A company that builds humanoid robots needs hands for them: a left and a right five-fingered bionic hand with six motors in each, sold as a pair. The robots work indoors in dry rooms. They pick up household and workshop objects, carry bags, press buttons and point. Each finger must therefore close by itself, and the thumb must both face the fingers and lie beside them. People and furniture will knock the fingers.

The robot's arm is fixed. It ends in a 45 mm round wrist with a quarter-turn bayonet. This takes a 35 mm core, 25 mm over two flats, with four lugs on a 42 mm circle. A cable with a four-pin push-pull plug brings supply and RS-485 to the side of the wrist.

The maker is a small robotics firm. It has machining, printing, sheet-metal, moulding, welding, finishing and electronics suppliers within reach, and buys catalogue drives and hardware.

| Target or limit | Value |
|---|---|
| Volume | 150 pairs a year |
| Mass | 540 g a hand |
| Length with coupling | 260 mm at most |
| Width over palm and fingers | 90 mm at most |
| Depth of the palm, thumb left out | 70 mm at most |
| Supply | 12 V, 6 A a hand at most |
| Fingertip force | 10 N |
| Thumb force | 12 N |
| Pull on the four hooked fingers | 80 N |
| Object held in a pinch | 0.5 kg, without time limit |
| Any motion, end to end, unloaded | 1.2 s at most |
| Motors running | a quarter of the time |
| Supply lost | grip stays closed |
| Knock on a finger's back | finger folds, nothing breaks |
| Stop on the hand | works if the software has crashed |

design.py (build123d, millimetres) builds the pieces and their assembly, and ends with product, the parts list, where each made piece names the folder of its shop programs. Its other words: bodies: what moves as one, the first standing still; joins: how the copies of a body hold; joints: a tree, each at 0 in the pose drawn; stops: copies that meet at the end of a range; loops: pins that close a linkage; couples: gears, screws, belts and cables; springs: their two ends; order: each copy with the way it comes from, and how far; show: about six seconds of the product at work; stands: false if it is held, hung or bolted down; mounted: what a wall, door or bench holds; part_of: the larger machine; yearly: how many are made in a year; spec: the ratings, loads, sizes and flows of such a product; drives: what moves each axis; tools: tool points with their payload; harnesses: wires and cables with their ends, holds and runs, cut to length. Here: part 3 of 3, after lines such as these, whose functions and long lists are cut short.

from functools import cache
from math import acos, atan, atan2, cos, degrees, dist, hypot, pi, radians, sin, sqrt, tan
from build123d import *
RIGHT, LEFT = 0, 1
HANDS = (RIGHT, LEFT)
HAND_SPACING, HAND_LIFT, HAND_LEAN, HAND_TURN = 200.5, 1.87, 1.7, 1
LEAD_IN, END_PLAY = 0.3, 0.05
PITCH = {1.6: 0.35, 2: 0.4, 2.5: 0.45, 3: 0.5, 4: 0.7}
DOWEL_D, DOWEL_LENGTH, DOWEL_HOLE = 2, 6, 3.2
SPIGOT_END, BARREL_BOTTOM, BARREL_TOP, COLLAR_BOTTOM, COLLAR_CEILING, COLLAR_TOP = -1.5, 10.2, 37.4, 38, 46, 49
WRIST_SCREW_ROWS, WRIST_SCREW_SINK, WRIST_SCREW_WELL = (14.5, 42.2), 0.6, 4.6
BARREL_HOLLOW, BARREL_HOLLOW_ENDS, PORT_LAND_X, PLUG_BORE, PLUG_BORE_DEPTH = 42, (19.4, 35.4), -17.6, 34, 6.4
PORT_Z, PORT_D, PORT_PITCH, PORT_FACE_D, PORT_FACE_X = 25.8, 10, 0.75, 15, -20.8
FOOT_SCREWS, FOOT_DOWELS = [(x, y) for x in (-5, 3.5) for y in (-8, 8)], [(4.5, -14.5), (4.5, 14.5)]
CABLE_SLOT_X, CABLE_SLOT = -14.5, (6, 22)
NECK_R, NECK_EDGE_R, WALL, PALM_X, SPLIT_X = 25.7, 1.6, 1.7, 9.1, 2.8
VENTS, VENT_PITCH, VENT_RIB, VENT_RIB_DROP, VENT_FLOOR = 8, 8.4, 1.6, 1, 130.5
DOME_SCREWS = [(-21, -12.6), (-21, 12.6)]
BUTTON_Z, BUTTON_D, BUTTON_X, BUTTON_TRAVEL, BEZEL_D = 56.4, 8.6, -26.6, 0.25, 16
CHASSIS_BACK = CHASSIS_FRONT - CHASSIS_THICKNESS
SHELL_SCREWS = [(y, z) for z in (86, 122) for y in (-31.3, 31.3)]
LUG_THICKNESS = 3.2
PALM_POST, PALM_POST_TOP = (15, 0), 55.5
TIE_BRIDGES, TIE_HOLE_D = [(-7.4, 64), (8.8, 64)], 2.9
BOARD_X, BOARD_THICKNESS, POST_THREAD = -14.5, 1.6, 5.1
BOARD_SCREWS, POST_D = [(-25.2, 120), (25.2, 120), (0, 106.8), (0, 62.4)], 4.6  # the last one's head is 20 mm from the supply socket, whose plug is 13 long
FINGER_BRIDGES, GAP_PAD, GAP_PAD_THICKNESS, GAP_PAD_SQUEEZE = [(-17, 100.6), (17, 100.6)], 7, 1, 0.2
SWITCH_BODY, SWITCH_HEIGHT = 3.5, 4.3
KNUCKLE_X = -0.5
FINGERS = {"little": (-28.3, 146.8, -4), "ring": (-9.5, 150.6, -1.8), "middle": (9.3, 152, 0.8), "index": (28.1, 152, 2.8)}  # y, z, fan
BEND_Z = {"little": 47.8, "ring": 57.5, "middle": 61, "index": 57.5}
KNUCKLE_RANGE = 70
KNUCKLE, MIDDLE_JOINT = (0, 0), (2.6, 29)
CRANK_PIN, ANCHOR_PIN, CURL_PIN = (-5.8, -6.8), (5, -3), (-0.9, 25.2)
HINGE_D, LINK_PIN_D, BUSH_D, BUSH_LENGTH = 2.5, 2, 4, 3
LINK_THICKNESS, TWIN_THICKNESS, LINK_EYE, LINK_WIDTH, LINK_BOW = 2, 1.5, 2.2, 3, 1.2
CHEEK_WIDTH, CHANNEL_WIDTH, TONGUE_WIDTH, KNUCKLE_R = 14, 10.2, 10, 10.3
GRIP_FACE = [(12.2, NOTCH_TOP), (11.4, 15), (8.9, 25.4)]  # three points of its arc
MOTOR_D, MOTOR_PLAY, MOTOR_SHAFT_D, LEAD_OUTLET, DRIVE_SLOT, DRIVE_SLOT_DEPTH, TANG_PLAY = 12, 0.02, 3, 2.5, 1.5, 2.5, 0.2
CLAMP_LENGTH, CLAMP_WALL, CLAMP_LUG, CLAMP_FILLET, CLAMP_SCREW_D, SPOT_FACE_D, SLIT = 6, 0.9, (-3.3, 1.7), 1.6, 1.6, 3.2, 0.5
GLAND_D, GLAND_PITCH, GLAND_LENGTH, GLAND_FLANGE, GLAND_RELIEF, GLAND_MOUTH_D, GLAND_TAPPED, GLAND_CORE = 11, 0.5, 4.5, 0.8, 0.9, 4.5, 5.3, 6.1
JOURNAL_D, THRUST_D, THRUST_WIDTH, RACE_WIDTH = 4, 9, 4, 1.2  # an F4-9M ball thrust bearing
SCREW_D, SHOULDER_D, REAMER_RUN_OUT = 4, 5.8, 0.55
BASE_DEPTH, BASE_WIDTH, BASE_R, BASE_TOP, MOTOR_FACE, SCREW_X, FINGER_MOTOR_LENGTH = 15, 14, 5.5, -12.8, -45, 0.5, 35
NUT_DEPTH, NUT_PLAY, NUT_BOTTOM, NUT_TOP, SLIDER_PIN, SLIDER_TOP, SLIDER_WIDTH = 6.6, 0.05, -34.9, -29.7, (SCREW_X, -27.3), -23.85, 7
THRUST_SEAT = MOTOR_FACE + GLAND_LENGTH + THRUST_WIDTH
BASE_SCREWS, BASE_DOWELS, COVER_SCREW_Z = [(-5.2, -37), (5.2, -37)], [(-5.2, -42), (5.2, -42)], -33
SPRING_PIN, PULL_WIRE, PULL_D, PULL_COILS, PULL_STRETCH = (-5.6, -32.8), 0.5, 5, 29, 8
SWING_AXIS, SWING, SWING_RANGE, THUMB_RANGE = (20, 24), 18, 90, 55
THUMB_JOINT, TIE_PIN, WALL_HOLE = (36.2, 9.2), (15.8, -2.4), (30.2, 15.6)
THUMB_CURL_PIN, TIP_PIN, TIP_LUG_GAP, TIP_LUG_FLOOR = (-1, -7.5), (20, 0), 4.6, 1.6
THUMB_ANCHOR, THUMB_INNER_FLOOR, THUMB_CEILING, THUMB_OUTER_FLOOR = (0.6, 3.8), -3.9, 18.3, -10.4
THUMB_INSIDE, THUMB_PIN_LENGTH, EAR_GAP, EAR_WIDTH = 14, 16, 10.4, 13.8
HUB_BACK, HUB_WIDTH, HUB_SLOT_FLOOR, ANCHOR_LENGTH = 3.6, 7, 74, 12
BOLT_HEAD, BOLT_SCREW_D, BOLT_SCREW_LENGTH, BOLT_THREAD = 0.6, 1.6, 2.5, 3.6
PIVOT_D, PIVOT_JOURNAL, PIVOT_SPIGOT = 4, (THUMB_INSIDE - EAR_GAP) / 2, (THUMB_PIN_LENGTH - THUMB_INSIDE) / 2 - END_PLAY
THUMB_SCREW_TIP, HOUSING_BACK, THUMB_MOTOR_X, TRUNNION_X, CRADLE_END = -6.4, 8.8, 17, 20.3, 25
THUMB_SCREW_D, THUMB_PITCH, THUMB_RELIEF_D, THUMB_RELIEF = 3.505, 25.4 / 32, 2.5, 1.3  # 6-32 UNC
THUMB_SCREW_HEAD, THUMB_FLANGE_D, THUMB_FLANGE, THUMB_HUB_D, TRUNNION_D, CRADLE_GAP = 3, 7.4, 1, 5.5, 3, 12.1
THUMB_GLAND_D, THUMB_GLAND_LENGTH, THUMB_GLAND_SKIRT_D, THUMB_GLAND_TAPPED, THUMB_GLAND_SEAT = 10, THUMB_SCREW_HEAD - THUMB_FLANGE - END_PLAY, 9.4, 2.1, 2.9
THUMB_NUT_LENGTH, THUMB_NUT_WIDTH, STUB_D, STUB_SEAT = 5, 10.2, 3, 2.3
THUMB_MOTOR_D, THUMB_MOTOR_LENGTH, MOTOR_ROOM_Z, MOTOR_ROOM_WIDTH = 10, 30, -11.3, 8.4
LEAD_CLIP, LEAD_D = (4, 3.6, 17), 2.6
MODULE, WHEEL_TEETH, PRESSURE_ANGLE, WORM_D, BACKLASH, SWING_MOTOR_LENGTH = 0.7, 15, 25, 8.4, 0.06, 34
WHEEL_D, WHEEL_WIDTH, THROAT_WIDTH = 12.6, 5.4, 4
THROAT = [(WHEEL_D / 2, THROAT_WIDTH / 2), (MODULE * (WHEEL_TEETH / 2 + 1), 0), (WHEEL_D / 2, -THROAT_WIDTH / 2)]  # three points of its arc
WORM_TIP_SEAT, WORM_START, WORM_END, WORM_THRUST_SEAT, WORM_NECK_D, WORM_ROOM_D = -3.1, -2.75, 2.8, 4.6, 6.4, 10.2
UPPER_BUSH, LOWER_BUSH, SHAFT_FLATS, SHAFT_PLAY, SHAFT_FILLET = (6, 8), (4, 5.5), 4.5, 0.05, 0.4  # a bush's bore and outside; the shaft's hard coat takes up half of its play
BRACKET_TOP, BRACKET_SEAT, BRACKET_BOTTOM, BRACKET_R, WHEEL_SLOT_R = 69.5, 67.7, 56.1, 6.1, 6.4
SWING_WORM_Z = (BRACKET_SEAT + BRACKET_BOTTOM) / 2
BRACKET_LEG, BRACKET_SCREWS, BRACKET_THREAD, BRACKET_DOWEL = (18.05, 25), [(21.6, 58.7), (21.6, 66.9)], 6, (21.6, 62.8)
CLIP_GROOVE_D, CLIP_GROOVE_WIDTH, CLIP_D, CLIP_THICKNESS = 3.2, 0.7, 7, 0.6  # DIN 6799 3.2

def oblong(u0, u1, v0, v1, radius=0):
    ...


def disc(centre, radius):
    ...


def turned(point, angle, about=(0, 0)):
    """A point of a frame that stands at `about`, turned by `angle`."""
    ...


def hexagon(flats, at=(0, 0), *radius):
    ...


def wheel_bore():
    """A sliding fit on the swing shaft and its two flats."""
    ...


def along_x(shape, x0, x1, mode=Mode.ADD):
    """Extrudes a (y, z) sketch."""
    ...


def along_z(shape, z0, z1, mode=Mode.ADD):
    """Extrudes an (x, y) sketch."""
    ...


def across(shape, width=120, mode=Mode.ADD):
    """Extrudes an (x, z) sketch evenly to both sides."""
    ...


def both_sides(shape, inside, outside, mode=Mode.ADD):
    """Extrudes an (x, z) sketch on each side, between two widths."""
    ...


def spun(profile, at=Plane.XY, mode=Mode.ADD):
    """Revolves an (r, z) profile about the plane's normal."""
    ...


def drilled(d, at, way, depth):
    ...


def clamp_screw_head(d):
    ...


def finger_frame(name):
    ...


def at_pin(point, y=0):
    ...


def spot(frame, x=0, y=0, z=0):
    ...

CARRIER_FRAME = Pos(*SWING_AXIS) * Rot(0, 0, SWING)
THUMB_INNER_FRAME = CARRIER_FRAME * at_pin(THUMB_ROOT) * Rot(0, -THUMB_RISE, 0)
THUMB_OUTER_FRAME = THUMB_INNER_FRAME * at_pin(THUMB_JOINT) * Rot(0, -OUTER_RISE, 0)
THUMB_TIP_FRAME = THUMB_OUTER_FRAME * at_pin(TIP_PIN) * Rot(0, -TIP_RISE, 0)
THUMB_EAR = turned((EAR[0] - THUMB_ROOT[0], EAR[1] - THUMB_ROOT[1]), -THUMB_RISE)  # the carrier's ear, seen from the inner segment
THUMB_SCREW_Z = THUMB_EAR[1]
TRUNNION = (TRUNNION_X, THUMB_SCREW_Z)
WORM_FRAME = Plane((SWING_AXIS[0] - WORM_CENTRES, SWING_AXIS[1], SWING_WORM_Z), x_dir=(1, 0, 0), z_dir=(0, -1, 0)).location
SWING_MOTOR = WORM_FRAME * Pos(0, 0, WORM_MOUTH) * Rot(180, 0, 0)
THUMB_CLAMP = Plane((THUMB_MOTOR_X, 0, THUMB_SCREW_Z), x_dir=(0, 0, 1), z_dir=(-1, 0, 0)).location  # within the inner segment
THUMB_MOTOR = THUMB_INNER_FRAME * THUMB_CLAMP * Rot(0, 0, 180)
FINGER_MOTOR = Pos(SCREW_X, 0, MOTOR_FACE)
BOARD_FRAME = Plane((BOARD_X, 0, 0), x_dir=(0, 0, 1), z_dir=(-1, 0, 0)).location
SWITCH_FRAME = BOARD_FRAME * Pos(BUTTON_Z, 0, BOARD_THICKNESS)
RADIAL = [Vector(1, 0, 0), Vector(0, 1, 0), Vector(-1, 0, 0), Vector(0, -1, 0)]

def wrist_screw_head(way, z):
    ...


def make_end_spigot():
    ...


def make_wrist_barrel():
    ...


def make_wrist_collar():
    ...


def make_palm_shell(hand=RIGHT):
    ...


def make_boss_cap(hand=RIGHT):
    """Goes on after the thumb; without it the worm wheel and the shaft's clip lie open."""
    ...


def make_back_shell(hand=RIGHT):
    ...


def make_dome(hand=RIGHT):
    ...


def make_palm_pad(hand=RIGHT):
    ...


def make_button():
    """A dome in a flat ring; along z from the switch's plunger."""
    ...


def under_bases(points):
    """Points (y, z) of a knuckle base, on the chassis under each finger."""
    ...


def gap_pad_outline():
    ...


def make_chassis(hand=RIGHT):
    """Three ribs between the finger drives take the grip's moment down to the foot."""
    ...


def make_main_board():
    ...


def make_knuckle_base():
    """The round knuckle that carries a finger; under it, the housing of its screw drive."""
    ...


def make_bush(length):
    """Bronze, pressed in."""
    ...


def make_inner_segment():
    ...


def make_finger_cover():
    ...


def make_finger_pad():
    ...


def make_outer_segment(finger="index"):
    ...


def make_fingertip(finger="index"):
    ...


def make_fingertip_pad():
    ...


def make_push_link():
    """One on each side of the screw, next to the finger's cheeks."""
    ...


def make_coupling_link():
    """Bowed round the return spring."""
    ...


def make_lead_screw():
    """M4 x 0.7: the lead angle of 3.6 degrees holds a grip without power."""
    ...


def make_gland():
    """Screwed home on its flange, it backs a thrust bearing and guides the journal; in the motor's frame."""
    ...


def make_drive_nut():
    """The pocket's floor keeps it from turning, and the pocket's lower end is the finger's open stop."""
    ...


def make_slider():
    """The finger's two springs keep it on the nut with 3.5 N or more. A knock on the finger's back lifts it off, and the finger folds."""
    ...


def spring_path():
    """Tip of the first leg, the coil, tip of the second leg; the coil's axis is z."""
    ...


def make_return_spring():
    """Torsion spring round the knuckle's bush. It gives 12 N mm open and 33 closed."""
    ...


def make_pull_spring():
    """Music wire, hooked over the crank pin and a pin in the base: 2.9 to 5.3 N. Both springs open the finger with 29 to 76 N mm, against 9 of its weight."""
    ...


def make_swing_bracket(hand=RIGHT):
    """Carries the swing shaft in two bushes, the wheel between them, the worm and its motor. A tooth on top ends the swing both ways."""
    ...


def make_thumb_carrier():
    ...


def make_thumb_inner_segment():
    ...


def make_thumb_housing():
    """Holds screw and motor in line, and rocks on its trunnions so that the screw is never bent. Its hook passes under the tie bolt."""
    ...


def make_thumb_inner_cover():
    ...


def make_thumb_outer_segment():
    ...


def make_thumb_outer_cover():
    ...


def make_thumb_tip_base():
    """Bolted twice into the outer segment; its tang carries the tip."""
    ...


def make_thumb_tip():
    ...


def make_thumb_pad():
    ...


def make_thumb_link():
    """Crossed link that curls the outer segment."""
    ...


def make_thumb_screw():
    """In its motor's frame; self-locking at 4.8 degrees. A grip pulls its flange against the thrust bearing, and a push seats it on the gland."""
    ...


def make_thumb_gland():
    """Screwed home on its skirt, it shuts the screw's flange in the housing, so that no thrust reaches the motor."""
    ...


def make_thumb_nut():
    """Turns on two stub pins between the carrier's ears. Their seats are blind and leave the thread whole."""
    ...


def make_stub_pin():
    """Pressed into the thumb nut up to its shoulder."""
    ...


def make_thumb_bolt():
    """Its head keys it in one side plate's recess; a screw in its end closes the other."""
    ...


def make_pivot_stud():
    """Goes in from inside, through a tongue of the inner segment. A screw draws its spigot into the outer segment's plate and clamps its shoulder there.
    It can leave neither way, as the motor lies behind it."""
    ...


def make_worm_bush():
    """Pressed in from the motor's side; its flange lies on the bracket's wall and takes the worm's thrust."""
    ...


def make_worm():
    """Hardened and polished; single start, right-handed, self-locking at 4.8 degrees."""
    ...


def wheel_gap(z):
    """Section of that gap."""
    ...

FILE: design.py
def make_worm_wheel():
    """Throated, with flanks that wrap the worm and touch it along lines: 320 to 470 MPa at the rated torque. It is polished, and run in with its worm."""
    r, half = WHEEL_D / 2, WHEEL_WIDTH / 2
    with BuildSketch(Plane.XZ) as blank:
        with BuildLine():
            Polyline(THROAT[0], (r, half), (0, half), (0, -half), (r, -half), THROAT[-1])
            ThreePointArc(*THROAT)
        make_face()
    with BuildPart() as gap:
        loft([wheel_gap((half + 0.1) * k / 3) for k in range(-3, 4)])
    with BuildPart() as wheel:
        revolve(blank.sketch, Axis.Z)
        with PolarLocations(0, WHEEL_TEETH, 180 / WHEEL_TEETH):
            add(gap.part, mode=Mode.SUBTRACT)
        along_z(wheel_bore(), -WHEEL_WIDTH, WHEEL_WIDTH, Mode.SUBTRACT)
    return wheel.part


# Bought parts


def socket_recess(flats, top, depth):
    along_z(hexagon(flats), top - depth, top, Mode.SUBTRACT)


def make_countersunk_screw(d, length):
    """ISO 10642."""
    with BuildPart() as screw:
        spun([(0, 0), (1.12 * d, 0), (d / 2, -0.62 * d), (d / 2, 0.2 - length), (d / 2 - 0.2, -length), (0, -length)])
        socket_recess({2: 1.3, 2.5: 1.5, 3: 2}[d], 0, 0.44 * d)
    return screw.part


def make_cap_screw(d, length):
    """ISO 4762."""
    head = {1.6: 1.5, 2: 1.9}[d]
    with BuildPart() as screw:
        spun([(0, d), (head - 0.1 * d, d), (head, 0.9 * d), (head, 0), (d / 2, 0), (d / 2, 0.12 * d - length), (0.38 * d, -length), (0, -length)])
        socket_recess(1.5, d, 0.55 * d)
    return screw.part


def make_bolt_screw():
    """M1.6 with a wafer head."""
    r = BOLT_SCREW_D / 2
    with BuildPart() as screw:
        spun([(0, 0.5), (1.7, 0.5, 0.2), (1.7, 0), (r, 0), (r, 0.2 - BOLT_SCREW_LENGTH), (r - 0.2, -BOLT_SCREW_LENGTH), (0, -BOLT_SCREW_LENGTH)])
        socket_recess(0.9, 0.5, 0.8)
    return screw.part


def make_tapping_screw(length):
    """Pan head, 2.2 mm."""
    with BuildPart() as screw:
        spun([(0, 1.8), (2.1, 1.8, 0.9), (2.1, 0), (1.1, 0), (1.1, 1.76 - length), (0.2, -length), (0, -length)])
        for arm in (oblong(-1.1, 1.1, -0.25, 0.25), oblong(-0.25, 0.25, -1.1, 1.1)):
            along_z(arm, 0.85, 2, Mode.SUBTRACT)
    return screw.part


def make_dowel(d, length):
    """ISO 8734, hardened; it runs in grease."""
    with BuildPart() as pin:
        Cylinder(d / 2, length, align=(Align.CENTER, Align.CENTER, Align.MIN))
        chamfer(pin.edges().filter_by(GeomType.CIRCLE), d / 10)
    return pin.part


def make_thrust_race(turning):
    """F4-9M: the housing washer, or the shaft washer with the ball cage."""
    bore, r, cage = JOURNAL_D / 2, THRUST_D / 2, THRUST_WIDTH - RACE_WIDTH
    with BuildPart() as race:
        if turning:
            spun([(bore + 0.5, RACE_WIDTH), (r - 0.6, RACE_WIDTH), (r - 0.6, cage), (r - 0.1, cage), (r - 0.1, THRUST_WIDTH, 0.15), (bore, THRUST_WIDTH, 0.15), (bore, cage), (bore + 0.5, cage)])
        else:
            spun(oblong(bore + 0.1, r, 0, RACE_WIDTH, 0.15))
    return race.part


def make_wrapped_bush(bore, outside):
    with BuildPart() as bush:
        spun(oblong(bore / 2, outside / 2, 0, BUSH_LENGTH))
        chamfer(bush.edges().filter_by(GeomType.CIRCLE), LEAD_IN)
    return bush.part


def make_gap_pad():
    """Squeezed between the chassis and the copper under a finger bridge."""
    with BuildPart() as pad:
        along_z(gap_pad_outline(), 0, GAP_PAD_THICKNESS)
    return pad.part


def make_e_clip():
    with BuildPart() as clip:
        spun(oblong(CLIP_GROOVE_D / 2, CLIP_D / 2, 0, CLIP_THICKNESS))
        along_z([(0, -1.35), (1.2, -1.35), (4, -2), (4, 2), (1.2, 1.35), (0, 1.35)], 0, 1, Mode.SUBTRACT)
    return clip.part


def gearmotor(d, length):
    """Case of a coreless gearmotor; z = 0 on its face."""
    hole = MOTOR_SHAFT_D / 2 + 0.02
    spun([(0, -length), (d / 2, -length, 0.5), (d / 2, 0, 0.2), (hole, 0), (hole, -4), (0, -4)])


def make_palm_motor(length):
    with BuildPart() as motor:
        gearmotor(MOTOR_D, length)
        along_x(oblong(-2.6, 2.6, LEAD_OUTLET - 1 - length, LEAD_OUTLET + 1 - length), -MOTOR_D / 2 - 0.3, 0)
    return motor.part


THUMB_OUTLET = (0.6 - THUMB_MOTOR_D / 2, LEAD_OUTLET - THUMB_MOTOR_LENGTH)  # where the lead leaves the encoder's cap


def make_thumb_motor():
    x, z = THUMB_OUTLET
    with BuildPart() as motor:
        gearmotor(THUMB_MOTOR_D, THUMB_MOTOR_LENGTH)
        across([(x - 1, z - 1), (x + 0.8, z + 0.8), (x - 1, z + 4)], mode=Mode.SUBTRACT)
    return motor.part


def make_motor_shaft():
    with BuildPart() as shaft:
        along_z(disc((0, 0), MOTOR_SHAFT_D / 2), -3.95, DRIVE_SLOT_DEPTH - 0.2)
        both_sides(oblong(-3, 3, 0, 10), DRIVE_SLOT - TANG_PLAY, 5, Mode.SUBTRACT)
    return shaft.part


def make_switch():
    """6 x 6 x 4.3 surface-mount tactile switch."""
    with BuildPart() as switch:
        along_z(oblong(-3, 3, -3, 3), 0, SWITCH_BODY)
        drilled(3.6, (0, 0, SWITCH_BODY), (0, 0, -1), 2 + BUTTON_TRAVEL)
    return switch.part


def make_switch_plunger():
    with BuildPart() as plunger:
        along_z(disc((0, 0), 1.75), SWITCH_BODY - 2, SWITCH_HEIGHT)
    return plunger.part


SOCKET_LENGTH = 8

def make_wrist_socket():
    """Rear-mounted push-pull socket with four pins; z = 0 at its mouth, z into the barrel."""
    flange = PORT_LAND_X - PORT_FACE_X - 0.3
    with BuildPart() as socket:
        spun([(4, 0), (PORT_D / 2, 0), (PORT_D / 2, flange), (6, flange), (6, 6.4), (4, 6.4), (4, SOCKET_LENGTH), (0, SOCKET_LENGTH), (0, 6), (4, 6)])
        with BuildSketch(Plane.XY.offset(2.5)):
            with PolarLocations(1.7, 4, 45):
                Circle(0.5)
        extrude(amount=3.5)
    return socket.part


# Assembly. The left hand is the right one mirrored in x; pieces that are symmetric about their own xz plane serve both.


def placed(hand, frame=Location()):
    plane = Plane(Pos(-HAND_SPACING / 2, 0, HAND_LIFT) * Rot(0, -HAND_LEAN, -HAND_TURN) * frame)
    if hand == LEFT:
        plane = Plane(*(Vector(-v.X, v.Y, v.Z) for v in (plane.origin, plane.x_dir, plane.z_dir)))
    return plane.location


def on_hands(part, *frames):
    return [placed(hand, frame) * part for hand in HANDS for frame in frames or [Location()]]


def on_limbs(part, limbs, *frames):
    """Places a piece in limbs that are alike in both hands."""
    return [placed(hand, on) * frame * part for hand in HANDS for on in limbs for frame in frames or [Location()]]


def on_fingers(part, *frames, names=FINGERS):
    return on_limbs(part, [finger_frame(name) for name in names], *frames)


def crosswise(point, length):
    """Lays a pin or flat link across a limb, centred."""
    return at_pin(point, length / 2) * Rot(90, 0, 0)


def facing(at, way):
    return Plane(at, z_dir=way).location


def from_both_sides(point, width):
    """Stands a pin or bush on each side of a limb, pointing inward."""
    return [at_pin(point, side * width / 2) * Rot(90 * side, 0, 0) for side in (-1, 1)]


def twins(inside, outside):
    """Lays a flat link on each side of a limb, in the gap between two widths."""
    return [Pos(0, side * (inside + outside) / 4, 0) * crosswise((0, 0), TWIN_THICKNESS) for side in (-1, 1)]


def clamp_screws(screw):
    large, small = (facing(clamp_screw_head(d), (0, 1, 0)) for d in (MOTOR_D, THUMB_MOTOR_D))
    return [*on_fingers(screw, FINGER_MOTOR * large), *on_hands(screw, SWING_MOTOR * large), *on_limbs(screw, [THUMB_INNER_FRAME], THUMB_CLAMP * small)]


GLANDS = [*(finger_frame(name) * FINGER_MOTOR for name in FINGERS), SWING_MOTOR]
THRUST_BEARINGS = [*(gland * Pos(0, 0, GLAND_LENGTH) for gland in GLANDS), THUMB_MOTOR * Pos(0, 0, THUMB_SCREW_HEAD + THRUST_WIDTH) * Rot(180, 0, 0)]
SHORT_BUSHES = [finger_frame(name) * at for name in FINGERS for at in (Pos(SCREW_X, 0, BASE_TOP), *from_both_sides(MIDDLE_JOINT, TONGUE_WIDTH))]
PULL_SPRING = facing(spot(at_pin(SPRING_PIN)), spot(at_pin(CRANK_PIN)) - spot(at_pin(SPRING_PIN))) * Pos(0, 0, LINK_PIN_D / 2)
DOWELS = [*(facing((CHASSIS_BACK, *at), (1, 0, 0)) for at in (*under_bases(BASE_DOWELS), BRACKET_DOWEL)), *(Pos(x, y, COLLAR_CEILING + 0.2) for x, y in FOOT_DOWELS)]
THUMB_BOLTS = [frame * crosswise(at, THUMB_PIN_LENGTH) for frame, points in ((THUMB_INNER_FRAME, ((0, 0), TIE_PIN)), (THUMB_OUTER_FRAME, (THUMB_CURL_PIN, TIP_PIN))) for at in points]
PIVOT_STUDS = [THUMB_OUTER_FRAME * at * Rot(180, 0, 0) for at in from_both_sides((0, 0), THUMB_INSIDE)]
SOCKET = facing((PORT_FACE_X + 0.3, 0, PORT_Z), (1, 0, 0))
WRIST_SCREWS = [facing(wrist_screw_head(way, z), way) for z in WRIST_SCREW_ROWS for way in RADIAL]
PALM_SCREWS = [finger_frame(name) * facing((PALM_X - 0.1 - KNUCKLE_X, 0, COVER_SCREW_Z), (1, 0, 0)) for name in ("little", "index")]

if __name__ == "__main__":
    assembly = Compound(children=[
        placed(RIGHT) * make_chassis(),  # Right chassis-1
        placed(LEFT) * make_chassis(LEFT),  # Left chassis-1
        placed(RIGHT) * make_palm_shell(),  # Right palm shell-1
        placed(LEFT) * make_palm_shell(LEFT),  # Left palm shell-1
        placed(RIGHT) * make_boss_cap(),  # Right boss cap-1
        placed(LEFT) * make_boss_cap(LEFT),  # Left boss cap-1
        placed(RIGHT) * make_back_shell(),  # Right back shell-1
        placed(LEFT) * make_back_shell(LEFT),  # Left back shell-1
        placed(RIGHT) * make_dome(),  # Right dome-1
        placed(LEFT) * make_dome(LEFT),  # Left dome-1
        placed(RIGHT) * make_palm_pad(),  # Right palm pad-1
        placed(LEFT) * make_palm_pad(LEFT),  # Left palm pad-1
        *on_hands(make_end_spigot()),  # End spigot
        *on_hands(make_wrist_barrel()),  # Wrist barrel
        *on_hands(make_wrist_collar()),  # Wrist collar
        *on_hands(make_wrist_socket(), SOCKET),  # Wrist socket
        *on_hands(make_main_board(), BOARD_FRAME),  # Main board
        *on_hands(make_gap_pad(), *(BOARD_FRAME * Pos(z, y, -GAP_PAD_THICKNESS) for y, z in FINGER_BRIDGES)),  # Gap pad
        *on_hands(make_switch(), SWITCH_FRAME),  # Switch
        *on_hands(make_switch_plunger(), SWITCH_FRAME),  # Switch plunger
        *on_hands(make_button(), SWITCH_FRAME * Pos(0, 0, SWITCH_HEIGHT)),  # Button
        *on_fingers(make_knuckle_base()),  # Knuckle base
        *on_fingers(make_palm_motor(FINGER_MOTOR_LENGTH), FINGER_MOTOR),  # Finger motor
        *on_fingers(make_motor_shaft(), FINGER_MOTOR),  # Finger motor shaft
        *on_fingers(make_lead_screw(), Pos(SCREW_X, 0, 0)),  # Lead screw
        *on_fingers(make_drive_nut()),  # Drive nut
        *on_fingers(make_slider()),  # Slider
        *on_fingers(make_push_link(), *twins(SLIDER_WIDTH, CHANNEL_WIDTH)),  # Push link
        *on_fingers(make_coupling_link(), crosswise(KNUCKLE, LINK_THICKNESS)),  # Coupling link
        *on_fingers(make_return_spring(), crosswise(KNUCKLE, 0)),  # Return spring
        *on_fingers(make_pull_spring(), PULL_SPRING),  # Pull spring
        *on_fingers(make_inner_segment()),  # Inner segment
        *on_fingers(make_finger_cover()),  # Finger cover
        *on_fingers(make_finger_pad()),  # Finger pad
        *on_fingers(make_outer_segment("little"), names=["little"]),  # Short outer segment
        *on_fingers(make_outer_segment("index"), names=["ring", "index"]),  # Medium outer segment
        *on_fingers(make_outer_segment("middle"), names=["middle"]),  # Long outer segment
        *on_fingers(make_fingertip("little"), names=["little"]),  # Short fingertip
        *on_fingers(make_fingertip("index"), names=["ring", "index"]),  # Medium fingertip
        *on_fingers(make_fingertip("middle"), names=["middle"]),  # Long fingertip
        *on_hands(make_fingertip_pad(), *(finger_frame(name) * Pos(0, 0, BEND_Z[name]) for name in FINGERS)),  # Fingertip pad
        placed(RIGHT) * make_swing_bracket(),  # Right swing bracket-1
        placed(LEFT) * make_swing_bracket(LEFT),  # Left swing bracket-1
        *on_hands(make_palm_motor(SWING_MOTOR_LENGTH), SWING_MOTOR),  # Swing motor
        *on_hands(make_motor_shaft(), SWING_MOTOR),  # Swing motor shaft
        *on_hands(make_worm(), WORM_FRAME),  # Worm
        *on_hands(make_worm_wheel(), CARRIER_FRAME * Pos(0, 0, SWING_WORM_Z)),  # Worm wheel
        *on_hands(make_thumb_carrier(), CARRIER_FRAME),  # Thumb carrier
        *on_hands(make_thumb_housing(), THUMB_INNER_FRAME),  # Thumb housing
        *on_hands(make_thumb_motor(), THUMB_MOTOR),  # Thumb motor
        *on_hands(make_motor_shaft(), THUMB_MOTOR),  # Thumb motor shaft
        *on_hands(make_thumb_screw(), THUMB_MOTOR),  # Thumb screw
        *on_hands(make_thumb_nut(), THUMB_INNER_FRAME * at_pin(THUMB_EAR)),  # Thumb nut
        *on_limbs(make_thumb_link(), [THUMB_INNER_FRAME], *twins(HUB_WIDTH, EAR_GAP)),  # Thumb link
        *on_hands(make_thumb_inner_segment(), THUMB_INNER_FRAME),  # Thumb inner segment
        *on_hands(make_thumb_inner_cover(), THUMB_INNER_FRAME),  # Thumb inner cover
        *on_hands(make_thumb_outer_segment(), THUMB_OUTER_FRAME),  # Thumb outer segment
        *on_hands(make_thumb_outer_cover(), THUMB_OUTER_FRAME),  # Thumb outer cover
        *on_hands(make_thumb_tip_base(), THUMB_TIP_FRAME),  # Thumb tip base
        *on_hands(make_thumb_tip(), THUMB_TIP_FRAME),  # Thumb tip
        *on_hands(make_thumb_pad(), THUMB_TIP_FRAME),  # Thumb pad
        *on_hands(make_gland(), *GLANDS),  # Gland
        *on_hands(make_thrust_race(False), *THRUST_BEARINGS),  # Thrust bearing housing washer
        *on_hands(make_thrust_race(True), *THRUST_BEARINGS),  # Thrust bearing shaft washer
        *on_hands(make_thumb_gland(), THUMB_MOTOR),  # Thumb gland
        *on_fingers(make_bush(TONGUE_WIDTH), crosswise(KNUCKLE, TONGUE_WIDTH)),  # Knuckle bush
        *on_hands(make_bush(BUSH_LENGTH), *SHORT_BUSHES),  # Short bush
        *on_hands(make_worm_bush(), WORM_FRAME * Pos(0, 0, WORM_TIP_SEAT) * Rot(180, 0, 0)),  # Worm bush
        *on_hands(make_wrapped_bush(*UPPER_BUSH), Pos(*SWING_AXIS, BRACKET_SEAT - BUSH_LENGTH)),  # Upper swing bush
        *on_hands(make_wrapped_bush(*LOWER_BUSH), Pos(*SWING_AXIS, BRACKET_BOTTOM)),  # Lower swing bush
        *on_fingers(make_dowel(HINGE_D, CHEEK_WIDTH), crosswise(KNUCKLE, CHEEK_WIDTH), crosswise(MIDDLE_JOINT, CHEEK_WIDTH)),  # Hinge pin
        *on_fingers(make_dowel(LINK_PIN_D, CHEEK_WIDTH), crosswise(CRANK_PIN, CHEEK_WIDTH)),  # Crank pin
        *on_fingers(make_dowel(LINK_PIN_D, BASE_WIDTH), crosswise(SPRING_PIN, BASE_WIDTH)),  # Spring pin
        *on_fingers(make_dowel(LINK_PIN_D, TONGUE_WIDTH), crosswise(ANCHOR_PIN, TONGUE_WIDTH), crosswise(CURL_PIN, TONGUE_WIDTH)),  # Link pin
        *on_hands(make_dowel(LINK_PIN_D, ANCHOR_LENGTH), THUMB_INNER_FRAME * crosswise(THUMB_ANCHOR, ANCHOR_LENGTH)),  # Anchor pin
        *on_hands(make_dowel(DOWEL_D, DOWEL_LENGTH), *DOWELS),  # Dowel
        *on_hands(make_stub_pin(), *(THUMB_INNER_FRAME * at for at in from_both_sides(THUMB_EAR, THUMB_NUT_WIDTH))),  # Stub pin
        *on_hands(make_pivot_stud(), *PIVOT_STUDS),  # Pivot stud
        *on_hands(make_thumb_bolt(), *THUMB_BOLTS),  # Thumb bolt
        *on_hands(make_bolt_screw(), *(bolt * Pos(0, 0, THUMB_PIN_LENGTH) for bolt in THUMB_BOLTS), *(stud * Pos(0, 0, PIVOT_SPIGOT + END_PLAY) for stud in PIVOT_STUDS)),  # Bolt screw
        *on_hands(make_e_clip(), Pos(*SWING_AXIS, BRACKET_BOTTOM - CLIP_THICKNESS - END_PLAY) * Rot(0, 0, 180)),  # Shaft clip
        *clamp_screws(make_cap_screw(CLAMP_SCREW_D, 5)),  # Clamp screw
        *on_hands(make_countersunk_screw(2, 5), *WRIST_SCREWS),  # Wrist screw
        *on_hands(make_countersunk_screw(3, 8), *(facing((x, y, COLLAR_CEILING), (0, 0, -1)) for x, y in FOOT_SCREWS)),  # Foot screw
        *on_fingers(make_countersunk_screw(2, 6), *(facing((CHASSIS_BACK - KNUCKLE_X, y, z), (-1, 0, 0)) for y, z in BASE_SCREWS)),  # Base screw
        *on_hands(make_countersunk_screw(2.5, 8), *(facing((CHASSIS_BACK, y, z), (-1, 0, 0)) for y, z in BRACKET_SCREWS)),  # Bracket screw
        *on_hands(make_countersunk_screw(2, 4), *PALM_SCREWS),  # Palm screw
        *on_hands(make_cap_screw(2, 6), *(facing((BOARD_X - BOARD_THICKNESS, y, z), (-1, 0, 0)) for y, z in BOARD_SCREWS),
                  *(facing((CHASSIS_BACK - LUG_THICKNESS, y, z), (-1, 0, 0)) for y, z in SHELL_SCREWS)),  # Cap screw
        *on_hands(make_tapping_screw(9.5), facing((*PALM_POST, COLLAR_CEILING), (0, 0, -1))),  # Post screw
        *on_hands(make_tapping_screw(6.5), *(Pos(x, y, VENT_FLOOR) for x, y in DOME_SCREWS)),  # Dome screw
    ])


# Pieces, joints, order of assembly and wiring

SHELL_GREY, LIMB_GREY, COVER_GREY, PAD_GREY = "#808080 paint", "#8c8c8c anodised aluminium", "#474747", "#6a6a6a rubber"
# A gearmotor is a gearhead of 10 to 15 mm, a motor of 16 to 20 mm and a 3 mm encoder, with its shaft cut to a tang. It is rated to run a quarter of the time
FINGER_GEARMOTOR = "coreless planetary gear motor 12 mm, 12 V 5 W, 25:1, 1200 rpm, with Hall encoder"
THUMB_GEARMOTOR = "coreless planetary gear motor 10 mm, 12 V 3 W, 35:1, 1030 rpm, with Hall encoder"
SWING_GEARMOTOR = "coreless planetary gear motor 12 mm, 12 V 3 W, 100:1, 225 rpm, with Hall encoder"
TACTILE_SWITCH = "push switch 6 x 6 x 4.3 surface mount, 12 V 50 mA, 3.5 N"
SUPPLY_NETS, VOLTS, FUSE_AMPS, MOTOR_LIMITS = ["VBAT", "BUS_A", "GND", "BUS_B"], 12, 6, [1, 1, 1, 1, 0.56, 0.56]
SIDE, LENGTH = ("Right", "Left"), {"little": "Short", "ring": "Medium", "middle": "Long", "index": "Medium"}


def thread(d, pitch, start, end, male=False):
    return {"male": male, "d": d, "pitch": pitch, "from": list(start), "to": list(end)}


def made(material, finish, *names):
    return {name: {"folder": name.lower().replace(" ", "_"), "material": material, "finish": finish} for name in names}


def bought_motor(name, unit, grams):
    return {name: {"bought": unit, "finish": "blackened steel", "grams": grams}, f"{name} shaft": {"bought": unit, "finish": "steel", "grams": 0.3}}


def motor_nets(number):
    return [f"M{number}A", f"M{number}B", "+3V3", "GND", f"E{number}A", f"E{number}B"]


def handed(*names):
    return [f"{SIDE[hand]} {name}" for name in names for hand in HANDS]


pieces = {
    **made("aluminium 6061-T6", "aluminium", "End spigot", "Wrist barrel", "Wrist collar", *handed("chassis", "swing bracket")),
    **made("aluminium 6061-T6", "#1a1a1a anodised aluminium", "Knuckle base"),
    **made("aluminium 6061-T6", LIMB_GREY, "Inner segment", "Short outer segment", "Medium outer segment", "Long outer segment", "Thumb inner segment", "Thumb outer segment", "Thumb tip base"),
    **made("aluminium 7075-T6", LIMB_GREY, "Thumb carrier"),
    **made("resin", SHELL_GREY, *handed("palm shell", "boss cap", "back shell", "dome"), "Button", "Short fingertip", "Medium fingertip", "Long fingertip", "Thumb tip"),
    **made("resin", COVER_GREY + " plastic", "Finger cover", "Thumb inner cover", "Thumb outer cover"),
    **made("rubber NBR", "#858585 rubber", *handed("palm pad"), "Finger pad"),
    **made("rubber NBR", PAD_GREY, "Fingertip pad", "Thumb pad"),
    **made("stainless steel 303", "stainless steel", "Lead screw", "Thumb screw"),
    **made("alloy steel 42CrMo4", "blackened steel", "Stub pin", "Pivot stud", "Thumb bolt"),
    **made("stainless steel 304", "stainless steel", "Coupling link", "Thumb link"),
    **made("stainless steel 420", "stainless steel", "Push link", "Worm"),
    **made("phosphor bronze", "bronze", "Drive nut", "Slider", "Gland", "Knuckle bush", "Short bush", "Thumb housing", "Thumb gland", "Thumb nut", "Worm wheel", "Worm bush"),
    **made("stainless spring steel 301", "stainless steel", "Return spring"),
    **made("spring steel", "blackened steel", "Pull spring"),
    **made("FR4", "green plastic", "Main board"),
    **bought_motor("Finger motor", FINGER_GEARMOTOR, 20),
    **bought_motor("Thumb motor", THUMB_GEARMOTOR, 12),
    **bought_motor("Swing motor", SWING_GEARMOTOR, 19),
    "Wrist socket": {"bought": "push-pull panel socket, 4 pins, 30 V 7 A, rear mounting M10 x 0.75", "finish": "black plastic", "grams": 4,
                     "threads": [thread(PORT_D, PORT_PITCH, (0, 0, 4), (0, 0, 0), True)]},
    "Switch": {"bought": TACTILE_SWITCH, "finish": "black plastic", "grams": 0.2},
    "Switch plunger": {"bought": TACTILE_SWITCH, "finish": "black plastic", "grams": 0.05},
    **{f"Thrust bearing {race} washer": {"bought": "thrust ball bearing F4-9M 4x9x4", "material": "bearing steel 100Cr6", "finish": "steel"} for race in ("housing", "shaft")},
    **{f"{name} swing bush": {"bought": f"PTFE-lined wrapped bush {bore}x{outside}x{BUSH_LENGTH}", "material": "steel DC01", "finish": "steel"}
       for name, (bore, outside) in (("Upper", UPPER_BUSH), ("Lower", LOWER_BUSH))},
    "Gap pad": {"bought": f"self-adhesive thermal gap pad {GAP_PAD}x{GAP_PAD}x{GAP_PAD_THICKNESS}, 5 W/mK", "material": "silicone", "finish": "#8fa3b8 rubber"},
    **{name: {"bought": f"hardened dowel pin ISO 8734 {size} m6", "material": "bearing steel 100Cr6", "finish": "blackened steel"} for name, size in {
        "Hinge pin": "2.5x14", "Crank pin": "2x14", "Spring pin": "2x14", "Link pin": "2x10", "Anchor pin": "2x12", "Dowel": "2x6"}.items()},
    **{name: {"bought": part} for name, part in {  # machine screws and glands go in with removable threadlocker, which no join names
        "Shaft clip": "DIN6799 3.2", "Foot screw": "ISO10642 M3x8", "Base screw": "ISO10642 M2x6", "Bracket screw": "ISO10642 M2.5x8", "Palm screw": "ISO10642 M2x4",
        "Cap screw": "ISO4762 M2x6", "Clamp screw": "ISO4762 M1.6x5", "Post screw": "TAPPING 2.2x9.5", "Dome screw": "TAPPING 2.2x6.5"}.items()},
    "Wrist screw": {"bought": "ISO10642 M2x5", "finish": "stainless steel"},
    "Bolt screw": {"bought": "wafer head screw M1.6x2.5, head 3.4 x 0.5", "material": "alloy steel 42CrMo4", "finish": "blackened steel",
                   "threads": [thread(BOLT_SCREW_D, PITCH[BOLT_SCREW_D], (0, 0, 0), (0, 0, -BOLT_SCREW_LENGTH), True)]},
}
for name, planned in {
    "Lead screw": thread(SCREW_D, PITCH[SCREW_D], (0, 0, BASE_TOP - 2 * END_PLAY), (0, 0, THRUST_SEAT + 2.1), True),
    "Drive nut": thread(SCREW_D, PITCH[SCREW_D], (SCREW_X, 0, NUT_TOP), (SCREW_X, 0, NUT_BOTTOM)),
    "Thumb screw": thread(THUMB_SCREW_D, THUMB_PITCH, (0, 0, THUMB_MOTOR_X - THUMB_SCREW_TIP), (0, 0, THUMB_MOTOR_X - HOUSING_BACK + THUMB_RELIEF), True),
    "Thumb nut": thread(THUMB_SCREW_D, THUMB_PITCH, (THUMB_NUT_LENGTH / 2, 0, 0), (-THUMB_NUT_LENGTH / 2, 0, 0)),
    "Gland": thread(GLAND_D, GLAND_PITCH, (0, 0, GLAND_LENGTH), (0, 0, GLAND_FLANGE + GLAND_RELIEF), True),
    "Thumb gland": thread(THUMB_GLAND_D, GLAND_PITCH, (0, 0, THUMB_GLAND_LENGTH), (0, 0, 0), True),
}.items():
    pieces[name]["threads"] = [planned]
pieces["Return spring"]["flexible"] = True

bodies = {"palms": []}
joins, joints, loops, couples, springs, drives, tools, stops, order, harnesses, loads = ([] for _ in range(11))
X, Y, Z = Vector(1, 0, 0), Vector(0, 1, 0), Vector(0, 0, 1)


class Frame:
    """Names the copies of one hand, finger or drive, and carries its points and directions into the product's frame."""

    def __init__(self, hand, frame=Location(), number=None):
        self.place, self.number, self.sense = placed(hand, frame), hand if number is None else number, (1, -1)[hand]

    def copy(self, name):
        return f"{name}-{self.number + 1}"

    def copies(self, name, each):
        return [f"{name}-{self.number * each + k + 1}" for k in range(each)]

    def at(self, *point):
        x, y, z = point if len(point) == 3 else (point[0], 0, point[1])
        return list(spot(self.place, x, self.sense * y, z))

    def way(self, direction):
        return list(Vector(self.at(*direction)) - self.place.position)

    def put(self, names, *moves):
        step = {"put": [names] if isinstance(names, str) else list(names)}
        if len(moves) == 1:
            step.update({"from": self.way(moves[0].normalized()), "travel": moves[0].length})
        elif moves:
            step["path"] = [self.way(move) for move in moves]
        return step

    def joint(self, name, on, moves, at, axis, kind="hinge", **more):
        joints.append({"name": name, "type": kind, "on": on, "moves": moves, "at": self.at(*at), "axis": self.way((axis.X, self.sense * axis.Y, axis.Z)), **more})

    def loop(self, first, second, at):
        loops.append({"between": [first, second], "at": self.at(*at), "axis": self.way(Y * self.sense)})


def group(name, *steps):
    order.append({"group": name, "steps": list(steps)})
    return "@" + name


def thrust_bearing(hand, place):
    return [f"Thrust bearing {race} washer-{len(THRUST_BEARINGS) * hand + place + 1}" for race in ("housing", "shaft")]


# Screws, worm, sliders, thrust bearings and all pins are assembled with lithium grease with PTFE. The ratings hold for a friction of 0.12.


def fit_finger(hand, finger):
    """The nut pushes the slider, whose two links turn the inner segment; the crossed link curls the outer one."""
    place = list(FINGERS).index(finger)
    f, name = Frame(hand, finger_frame(finger), 4 * hand + place), f"{SIDE[hand].lower()} {finger}"
    base, motor, shaft, screw, nut, slider, coupling, spring, inner, cover, pad, tip_pad, crank_pin, knuckle_bush, clamp_screw = map(f.copy, (
        "Knuckle base", "Finger motor", "Finger motor shaft", "Lead screw", "Drive nut", "Slider", "Coupling link", "Return spring", "Inner segment", "Finger cover",
        "Finger pad", "Fingertip pad", "Crank pin", "Knuckle bush", "Clamp screw"))
    pull_spring, spring_pin = f.copy("Pull spring"), f.copy("Spring pin")
    number = 2 * hand + (finger == "index") if LENGTH[finger] == "Medium" else hand
    outer, tip = (f"{LENGTH[finger]} {piece}-{number + 1}" for piece in ("outer segment", "fingertip"))
    (knuckle_pin, middle_pin), (anchor_pin, curl_pin), links = (f.copies(piece, 2) for piece in ("Hinge pin", "Link pin", "Push link"))
    tip_bush, *middle_bushes = Frame(hand).copies("Short bush", len(SHORT_BUSHES))[3 * place:3 * place + 3]
    gland, races, side = Frame(hand).copies("Gland", len(GLANDS))[place], thrust_bearing(hand, place), Y * f.sense
    bodies.update({f"{name} inner": [inner, cover, pad, knuckle_pin, middle_pin, crank_pin], f"{name} outer": [outer, tip, tip_pad, curl_pin, *middle_bushes],
                   f"{name} coupling link": [coupling], f"{name} nut": [nut, slider], f"{name} screw": [screw, shaft, races[1]]})
    for piece, pressed in ((inner, (knuckle_pin, middle_pin, crank_pin)), (base, (anchor_pin, spring_pin, knuckle_bush, tip_bush)), (outer, (curl_pin, *middle_bushes))):
        joins.extend([copy, piece, "press"] for copy in pressed)
    joins.extend([[motor, base, "clamp"], *([*pair, "glue"] for pair in ((cover, inner), (pad, cover), (tip, outer), (tip_pad, tip)))])
    f.joint(f"{name} knuckle", "palms", f"{name} inner", KNUCKLE, Y, range=[0, KNUCKLE_RANGE])
    f.joint(f"{name} curl", f"{name} inner", f"{name} outer", MIDDLE_JOINT, Y)
    f.joint(f"{name} anchor", "palms", f"{name} coupling link", ANCHOR_PIN, Y)
    f.joint(f"{name} stroke", "palms", f"{name} nut", SLIDER_PIN, Z, "slide")
    f.joint(f"{name} spindle", "palms", f"{name} screw", (SCREW_X, THRUST_SEAT), Z)
    f.loop(f"{name} coupling link", f"{name} outer", CURL_PIN)
    for k, push in enumerate(links, 1):
        bodies[f"{name} push link {k}"] = [push]
        f.joint(f"{name} slider pin {k}", f"{name} nut", f"{name} push link {k}", SLIDER_PIN, Y)
        f.loop(f"{name} push link {k}", f"{name} inner", CRANK_PIN)
    couples.append({"follows": f"{name} spindle", "drive": f"{name} stroke", "ratio": -360 / PITCH[SCREW_D], "between": [screw, nut]})
    first, _, second = spring_path()
    springs.append({"copy": spring, "from": ["palms", f.at(first.X, -f.sense * first.Z, first.Y)], "to": [f"{name} inner", f.at(second.X, -f.sense * second.Z, second.Y)]})
    springs.append({"copy": pull_spring, "from": ["palms", f.at(*SPRING_PIN)], "to": [f"{name} inner", f.at(*CRANK_PIN)]})
    drives.append({"joint": f"{name} knuckle", "by": [motor, shaft], "rated": 0.8, "peak": 1.2, "speed": 90})
    fingertip = f.at(9, BEND_Z[finger] + 9)
    tools.append({"on": tip_pad, "at": fingertip, "payload_kg": 0.5})
    loads.append({"on": tip_pad, "newtons": 10, "way": f.way(-X), "at": fingertip})
    loads.append({"on": pad, "newtons": 20, "way": f.way(-X), "at": f.at(*GRIP_FACE[-1])})  # its share of an 80 N pull on the hooked hand
    linkage = group(f"{name} slider", f.put(slider), f.put(links[0], side * -4), f.put(links[1], side * 4))
    end = group(f"{name} end", f.put(outer), f.put(middle_bushes[0], Y * -8), f.put(middle_bushes[1], Y * 8), f.put(coupling, Z * -10), f.put(curl_pin, side * 12),
                f.put(tip, Z * 40), f.put(tip_pad, X * 10))
    digit = group(f"{name} digit", f.put(inner), f.put(end, Z * 12, Vector(-3, 0, 8), Z * 24), f.put(middle_pin, side * 18))
    return group(f"{name} finger", f.put(base), f.put(tip_bush, Z * -44), f.put(spring, Z * 12), f.put(knuckle_bush, side * 12), f.put(nut, X * -15), f.put(linkage, X * -15),
                 f.put(screw, Z * -44), f.put(races, Z * -16), f.put(gland, Z * -12), f.put([motor, shaft], Z * -10), f.put(clamp_screw, side * 10),
                 f.put(digit, Z * 28), f.put(knuckle_pin, side * 18), f.put(anchor_pin, side * 14),
                 f.put(pull_spring, X * -15), f.put(crank_pin, side * 18), f.put(spring_pin, side * 18), f.put(cover, X * 22), f.put(pad, X * 6))


def fit_swing(hand):
    """A worm between a flanged bush and a gland turns the wheel, which two flats of the carrier's shaft key."""
    h, w, name, bracket = Frame(hand), Frame(hand, WORM_FRAME), f"{SIDE[hand].lower()} thumb swing", f"{SIDE[hand]} swing bracket-1"
    motor, shaft, worm, wheel, carrier, upper, lower = map(h.copy, ("Swing motor", "Swing motor shaft", "Worm", "Worm wheel", "Thumb carrier", "Upper swing bush", "Lower swing bush"))
    tip_bush, gland, races = h.copy("Worm bush"), h.copies("Gland", len(GLANDS))[-1], thrust_bearing(hand, 4)
    bodies[f"{name} worm"] = [worm, shaft, races[1]]
    joins.extend([[motor, bracket, "clamp"], *([bush, bracket, "press"] for bush in (upper, lower, tip_bush))])
    w.joint(f"{name} motor", "palms", f"{name} worm", (0, 0), Z)
    couples.append({"follows": f"{name} motor", "drive": name, "ratio": -WHEEL_TEETH, "between": [worm, wheel]})
    stops.extend({"joint": name, "at": end - SWING, "between": [carrier, bracket]} for end in (0, SWING_RANGE))
    # 150 mN m rated and 200 peak at the gearhead, 15:1 at 28 % with the worm's bushes
    drives.append({"joint": name, "by": [motor, shaft], "rated": 0.5, "peak": 0.6, "speed": 90})
    return group(f"{name} gear", h.put(bracket), h.put(lower, Z * -6), h.put(upper, Z * 8), w.put(tip_bush, Z * 27), w.put(worm, Z * 27), w.put(races, Z * 16), w.put(gland, Z * 12),
                 w.put([motor, shaft], Z * 10), h.put(f"Clamp screw-{9 + hand}", Z * -10))

def fit_bend(hand):
    """The thumb's motor turns a screw, which draws the inner segment toward the nut between the carrier's ears."""
    i, m, name = Frame(hand, THUMB_INNER_FRAME), Frame(hand, THUMB_MOTOR), f"{SIDE[hand].lower()} thumb"
    housing, motor, shaft, screw, nut, gland = map(i.copy, ("Thumb housing", "Thumb motor", "Thumb motor shaft", "Thumb screw", "Thumb nut", "Thumb gland"))
    races, stubs, clamp_screw = thrust_bearing(hand, 5), i.copies("Stub pin", 2), f"Clamp screw-{11 + hand}"
    bodies.update({f"{name} drive": [housing, motor, clamp_screw, gland, races[0]], f"{name} screw": [screw, shaft, races[1]], f"{name} nut": [nut, *stubs]})
    joins.extend([[motor, housing, "clamp"], *([stub, nut, "press"] for stub in stubs)])
    i.joint(f"{name} trunnion", f"{name} inner", f"{name} drive", TRUNNION, -Y)
    i.joint(f"{name} stroke", f"{name} drive", f"{name} nut", THUMB_EAR, X, "slide")
    i.joint(f"{name} spindle", f"{name} drive", f"{name} screw", (THUMB_MOTOR_X - THUMB_SCREW_HEAD, THUMB_SCREW_Z), X)
    i.loop(f"{name} nut", f"{name} carrier", THUMB_EAR)
    couples.append({"follows": f"{name} spindle", "drive": f"{name} stroke", "ratio": -360 / THUMB_PITCH, "between": [screw, nut]})
    drives.append({"joint": f"{name} bend", "by": [motor, shaft], "rated": 0.95, "peak": 1.35, "speed": 70})
    return group(f"{name} actuator", m.put(housing), m.put(races, Z * -15), m.put(screw, Z * -32), m.put(gland, Z * -10), m.put([motor, shaft], Z * -10),
                 i.put(clamp_screw, Y * i.sense * 10), m.put(nut, Z * 6))


def fit_thumb(hand):
    name = f"{SIDE[hand].lower()} thumb"
    c, i, o, t = (Frame(hand, frame) for frame in (CARRIER_FRAME, THUMB_INNER_FRAME, THUMB_OUTER_FRAME, THUMB_TIP_FRAME))
    carrier, inner, inner_cover, outer, outer_cover, tip_base, tip, pad, anchor = map(c.copy, (
        "Thumb carrier", "Thumb inner segment", "Thumb inner cover", "Thumb outer segment", "Thumb outer cover", "Thumb tip base", "Thumb tip", "Thumb pad", "Anchor pin"))
    links, stubs, pivots = (c.copies(piece, 2) for piece in ("Thumb link", "Stub pin", "Pivot stud"))
    bolts, screws = c.copies("Thumb bolt", len(THUMB_BOLTS)), c.copies("Bolt screw", len(THUMB_BOLTS) + len(PIVOT_STUDS))
    bodies.update({f"{name} carrier": [carrier, anchor, c.copy("Shaft clip"), c.copy("Worm wheel")], f"{name} inner": [inner, inner_cover, *bolts[:2], *screws[:2]],
                   f"{name} outer": [outer, outer_cover, tip_base, tip, pad, *bolts[2:], *screws[2:], *pivots]})
    joins.extend([[*pair, "glue"] for pair in ((inner_cover, inner), (outer_cover, outer), (tip, tip_base), (pad, tip))])
    joins.extend([pivot, outer, "press"] for pivot in pivots)
    c.joint(f"{name} swing", "palms", f"{name} carrier", (0, BRACKET_TOP), (Z, -Z)[hand], range=[-SWING, SWING_RANGE - SWING])
    i.joint(f"{name} bend", f"{name} carrier", f"{name} inner", (0, 0), -Y, range=[0, THUMB_RANGE], after={f"{name} swing": SWING_RANGE - SWING})
    o.joint(f"{name} curl", f"{name} inner", f"{name} outer", (0, 0), -Y)
    for k, crossed in enumerate(links, 1):
        bodies[f"{name} link {k}"] = [crossed]
        i.joint(f"{name} anchor {k}", f"{name} carrier", f"{name} link {k}", THUMB_ANCHOR, -Y)
        o.loop(f"{name} link {k}", f"{name} outer", THUMB_CURL_PIN)
    tools.append({"on": pad, "at": t.at(20, 4.4), "payload_kg": 0.5})
    loads.append({"on": pad, "newtons": 12, "way": t.way(-Z), "at": t.at(20, 4.4)})

    def in_pairs(names, travel):
        return [i.put(copy, Y * side * travel) for side, copy in zip((-1, 1), names)]

    root = group(f"{name} root", i.put(inner), i.put(outer, X * 20), *(i.put(pivot, Y * side * 4, Z * 25) for side, pivot in zip((1, -1), pivots)), *in_pairs(screws[4:], 6),
                 i.put(fit_bend(hand), Z * 2.5, X * -56), i.put(bolts[1], Y * 20))
    end = group(f"{name} end", t.put(tip_base), t.put(tip, X * 16), t.put(pad, Z * 8))
    return group(name, i.put(carrier), i.put(links, X * 10), i.put(anchor, Y * i.sense * 15), i.put(root, X * 52), i.put(bolts[0], Y * 20), *in_pairs(stubs, 6),
                 o.put(end, X * 30), o.put(bolts[2:], Y * 20), i.put(screws[:4], Y * -6), o.put(outer_cover, Vector(6, 0, 12)))


def fit_hand(hand):
    h, side = Frame(hand), SIDE[hand].lower()
    chassis, palm_shell, boss_cap, back_shell, dome, palm_pad = (f"{SIDE[hand]} {piece}-1" for piece in ("chassis", "palm shell", "boss cap", "back shell", "dome", "palm pad"))
    board, switch, plunger, button = map(h.copy, ("Main board", "Switch", "Switch plunger", "Button"))
    wrist_screws, cap_screws, base_screws, dowels = h.copies("Wrist screw", 8), h.copies("Cap screw", 8), h.copies("Base screw", 8), h.copies("Dowel", len(DOWELS))
    gap_pads = h.copies("Gap pad", len(FINGER_BRIDGES))
    fingers, thumb, swing = [fit_finger(hand, finger) for finger in FINGERS], fit_thumb(hand), fit_swing(hand)
    barrel = group(f"{side} barrel", h.put(h.copy("Wrist barrel")), h.put(h.copy("Wrist socket"), X * 15, Z * -25))
    controller = group(f"{side} controller", h.put(board), h.put([switch, plunger], X * -6))
    bodies[f"{side} button"] = [button, plunger]
    # pad, cap and covers are bonded with a silicone that peels, which bares the screws, pins and clip behind them
    joins.extend([[palm_pad, palm_shell, "glue"], [boss_cap, palm_shell, "glue"], [switch, board, "solder"], *([dowel, chassis, "press"] for dowel in dowels), *([pad, chassis, "glue"] for pad in gap_pads)])
    h.joint(f"{side} button", "palms", f"{side} button", (BUTTON_X, BUTTON_Z), X, "slide", range=[0, BUTTON_TRAVEL])
    stops.append({"joint": f"{side} button", "at": BUTTON_TRAVEL, "between": [plunger, switch]})
    order.extend([
        h.put(chassis, Z * 10), h.put(dowels[:-2], X * 10), h.put(dowels[-2:], Z * -10), h.put(h.copy("Wrist collar"), Z * -10), h.put(h.copies("Foot screw", len(FOOT_SCREWS)), Z * -20),
        *(step for k, finger in enumerate(fingers) for step in (h.put(finger, X * 30), h.put(base_screws[2 * k:2 * k + 2], X * -15))),
        h.put(swing, X * 25), h.put(h.copies("Bracket screw", 2), X * -15), h.put(palm_shell, X * 40), h.put(h.copies("Palm screw", 2), X * 10), h.put(h.copy("Post screw"), Z * -20),
        h.put(h.copy("Worm wheel"), X * 14), h.put(thumb, Z * 16, X * 20), h.put(h.copy("Shaft clip"), X * 12), h.put(boss_cap, X * 12),
        h.put(barrel, Z * -12), *(h.put(screw, way * 10) for screw, way in zip(wrist_screws[4:], RADIAL)),
        h.put(gap_pads, X * -10), h.put(controller, X * -15), h.put(cap_screws[:4], X * -10),
        Frame(hand, THUMB_INNER_FRAME).put(h.copy("Thumb inner cover"), Z * 11, Vector(8, 0, 8)),
        h.put(button, X * -10), h.put(back_shell, X * -35), h.put(cap_screws[4:], X * -20), h.put(dome, X * -20), h.put(h.copies("Dome screw", 2), Z * 20),
        h.put(palm_pad, X * 20, Y * -60), h.put(h.copy("End spigot"), Z * -12), *(h.put(screw, way * 10) for screw, way in zip(wrist_screws[:4], RADIAL))])


# Supply: 12 V from the arm through the wrist socket, J7 and a 6 A fuse: 3.5 A with all drives at their ratings, 5.2 A with all at their limits.
# A step-down converter makes 3.3 V, 0.1 A for processor, bus and encoders. RS-485 comes with the supply, over a TVS array at J7. Three dual bridges drive the fingers on J1 to J4,
# the swing on J5 and the bend on J6; their shunts limit the 5 W finger motors to 1 A and the 3 W thumb motors to 0.56 A. Each lead has two motor wires and four for the encoder.
# A finger bridge loses 1.1 W at the rating and 2.6 W at the limit. Its pad, vias and a gap pad lead that into the chassis at about 22 K/W.
# The processor reads each shunt and the bridges' fault line, and switches a motor off 0.3 s after its encoder has stopped; its watchdog's reset lets all bridges coast.
# It zeroes the encoders at low current against the stops. Screws and worm lock themselves, so a grip takes no current and there are no brakes.
# The button clears a latch that shuts all three bridges off without the processor. Once it is let go, the host can set the latch again, and a long press opens the hand.
# The latch's clock and BOOT0 are separate pins, each with a pull-down, so a reset neither cancels a stop nor starts the boot loader.


def wire_hand(hand):
    h, side = Frame(hand), SIDE[hand]
    board, chassis, fitted = h.copy("Main board"), f"{side} chassis-1", h.copies("Cap screw", 8)[3]

    def lead(name, socket, f, motor, at, out, runs, size, holds=None):
        colours = ["black", *["grey"] * 5] if holds else ["red", "black", "orange", "brown", "yellow", "green"]
        harnesses.append({
            "name": f"{side} {name} lead", "after": fitted, "holds": holds or {}, "runs": runs,
            "ends": {"motor": {"on": f.copy(motor), "by": "lead", "at": f.at(*at), "out": f.way(out), "row": f.way(Y), "pitch": 0.8}, "plug": {"board": board, "ref": f"J{socket}", "keyed": "length and label"}},
            "wires": [[net, f"motor.{pin}", f"plug.{pin}", f"{size} silicone {colour}", MOTOR_LIMITS[socket - 1] if pin < 3 else 0.01] for pin, (net, colour) in enumerate(zip(motor_nets(socket), colours), 1)]})

    def outlet(length):
        return -MOTOR_D / 2 - 0.3, LEAD_OUTLET - length

    for place, (finger, length) in enumerate(zip(FINGERS, (23, 21, 20, 20))):
        f = Frame(hand, finger_frame(finger) * FINGER_MOTOR, 4 * hand + place)
        lead(finger, (place + 1, 4 - place)[hand], f, "Finger motor", outlet(FINGER_MOTOR_LENGTH), -X, [["motor", length, "plug"]], "AWG30")
    swing, bend, thumb = (Frame(hand, frame) for frame in (SWING_MOTOR, THUMB_MOTOR, THUMB_INNER_FRAME))
    lead("swing", 5, swing, "Swing motor", outlet(SWING_MOTOR_LENGTH), -X, [["motor", (76, 82)[hand], h.at(-9.5, -18.7, 62), h.at(-21, -16, 72), h.at(-27, -10, 90), "plug"]], "AWG30")
    beside_motor = ["motor", 50, thumb.at(38, 2.4, 17.2), thumb.at(29, 3.2, 16.7), thumb.at(20, 4.4, 16.7), thumb.at(11, 4.4, 16.7), "clip"]
    over_both_joints = ["clip", 78, h.at(8, 27, 83), h.at(0, 32.3, 82), h.at(-9.5, 26.5, 82), h.at(-15, 16.5, 78), "tie", 60, h.at(-19, 14, 60), h.at(-24, 14, 78), h.at(-27, 10, 94), "plug"]
    lead("thumb", 6, bend, "Thumb motor", THUMB_OUTLET, Vector(-1, 0, 1).normalized(), [beside_motor, {"via": over_both_joints, "cover": "sleeve"}], "AWG32", {
        "clip": {"by": h.copy("Thumb inner cover"), "after": h.copy("Thumb inner cover"), "at": thumb.at(*LEAD_CLIP), "along": thumb.way(-X)},
        "tie": {"tie": chassis, "at": h.at(CHASSIS_BACK - 1.4, *TIE_BRIDGES[1]), "along": h.way(-Z)}})
    mouth, cups = Frame(hand, SOCKET), {str(pin): turned((1.7, 0), 90 * pin - 45) for pin in (1, 2, 3, 4)}
    harnesses.append({
        "name": f"{side} wrist harness", "after": fitted,
        "ends": {"socket": {"on": h.copy("Wrist socket"), "by": "solder", "at": mouth.at(0, SOCKET_LENGTH), "out": h.way(X), "pins": {pin: mouth.at(*at, SOCKET_LENGTH) for pin, at in cups.items()}},
                 "plug": {"board": board, "ref": "J7"}},
        "holds": {"tie": {"tie": chassis, "at": h.at(CHASSIS_BACK - 2.1, *TIE_BRIDGES[0]), "along": h.way(Z)}},
        "runs": [{"via": ["socket", 54, h.at(-4, -2, 33), h.at(CABLE_SLOT_X, -7.5, 47.5), "tie", 21, "plug"], "cover": "twisted"}],
        "wires": [[net, f"socket.{pin}", f"plug.{pin}", *wire] for pin, (net, wire) in enumerate(zip(SUPPLY_NETS, (
            ("AWG20 silicone brown", 5.2), ("AWG26 silicone white", 0.05), ("AWG20 silicone blue", 5.2), ("AWG26 silicone black", 0.05))), 1)]})


for hand in HANDS:
    fit_hand(hand)
    wire_hand(hand)


def pose(fingers, swing, bend):
    moves = {f"{finger} knuckle": angle for finger, angle in zip(FINGERS, fingers)} | {"thumb swing": swing, "thumb bend": bend}
    return {f"{SIDE[hand].lower()} {joint}": value for hand in HANDS for joint, value in moves.items()}


product = {
    "name": "Pair of six-motor bionic hands",
    "yearly": 150,
    "pieces": pieces, "bodies": bodies, "joins": joins, "joints": joints, "stops": stops, "loops": loops, "couples": couples, "springs": springs,
    "drives": drives, "tools": tools, "order": order, "harnesses": harnesses,
    "show": [{"move": pose((0, 0, 0, 0), 72, 0), "seconds": 0.8},
             {"move": pose((0, 0, 0, 0), 72, 55), "seconds": 0.8},
             {"move": pose((0, 0, 0, 0), 72, 10), "seconds": 0.7},
             {"move": pose((70, 70, 70, 70), 72, 21), "seconds": 0.8},
             {"move": pose((70, 70, 70, 0), 72, 10), "seconds": 0.8},
             {"move": pose((0, 0, 0, 48), -10, 6), "seconds": 1},
             {"move": pose((45, 42, 38, 36), -18, 10), "seconds": 0.7},
             {"move": pose((0, 0, 0, 0), 0, 0), "seconds": 0.7}],
    "spec": {"grams": 540 * len(HANDS), "volts": VOLTS, "loads": loads},
    "stands": False, "mounted": [f"End spigot-{hand + 1}" for hand in HANDS], "part_of": "humanoid robot",
}
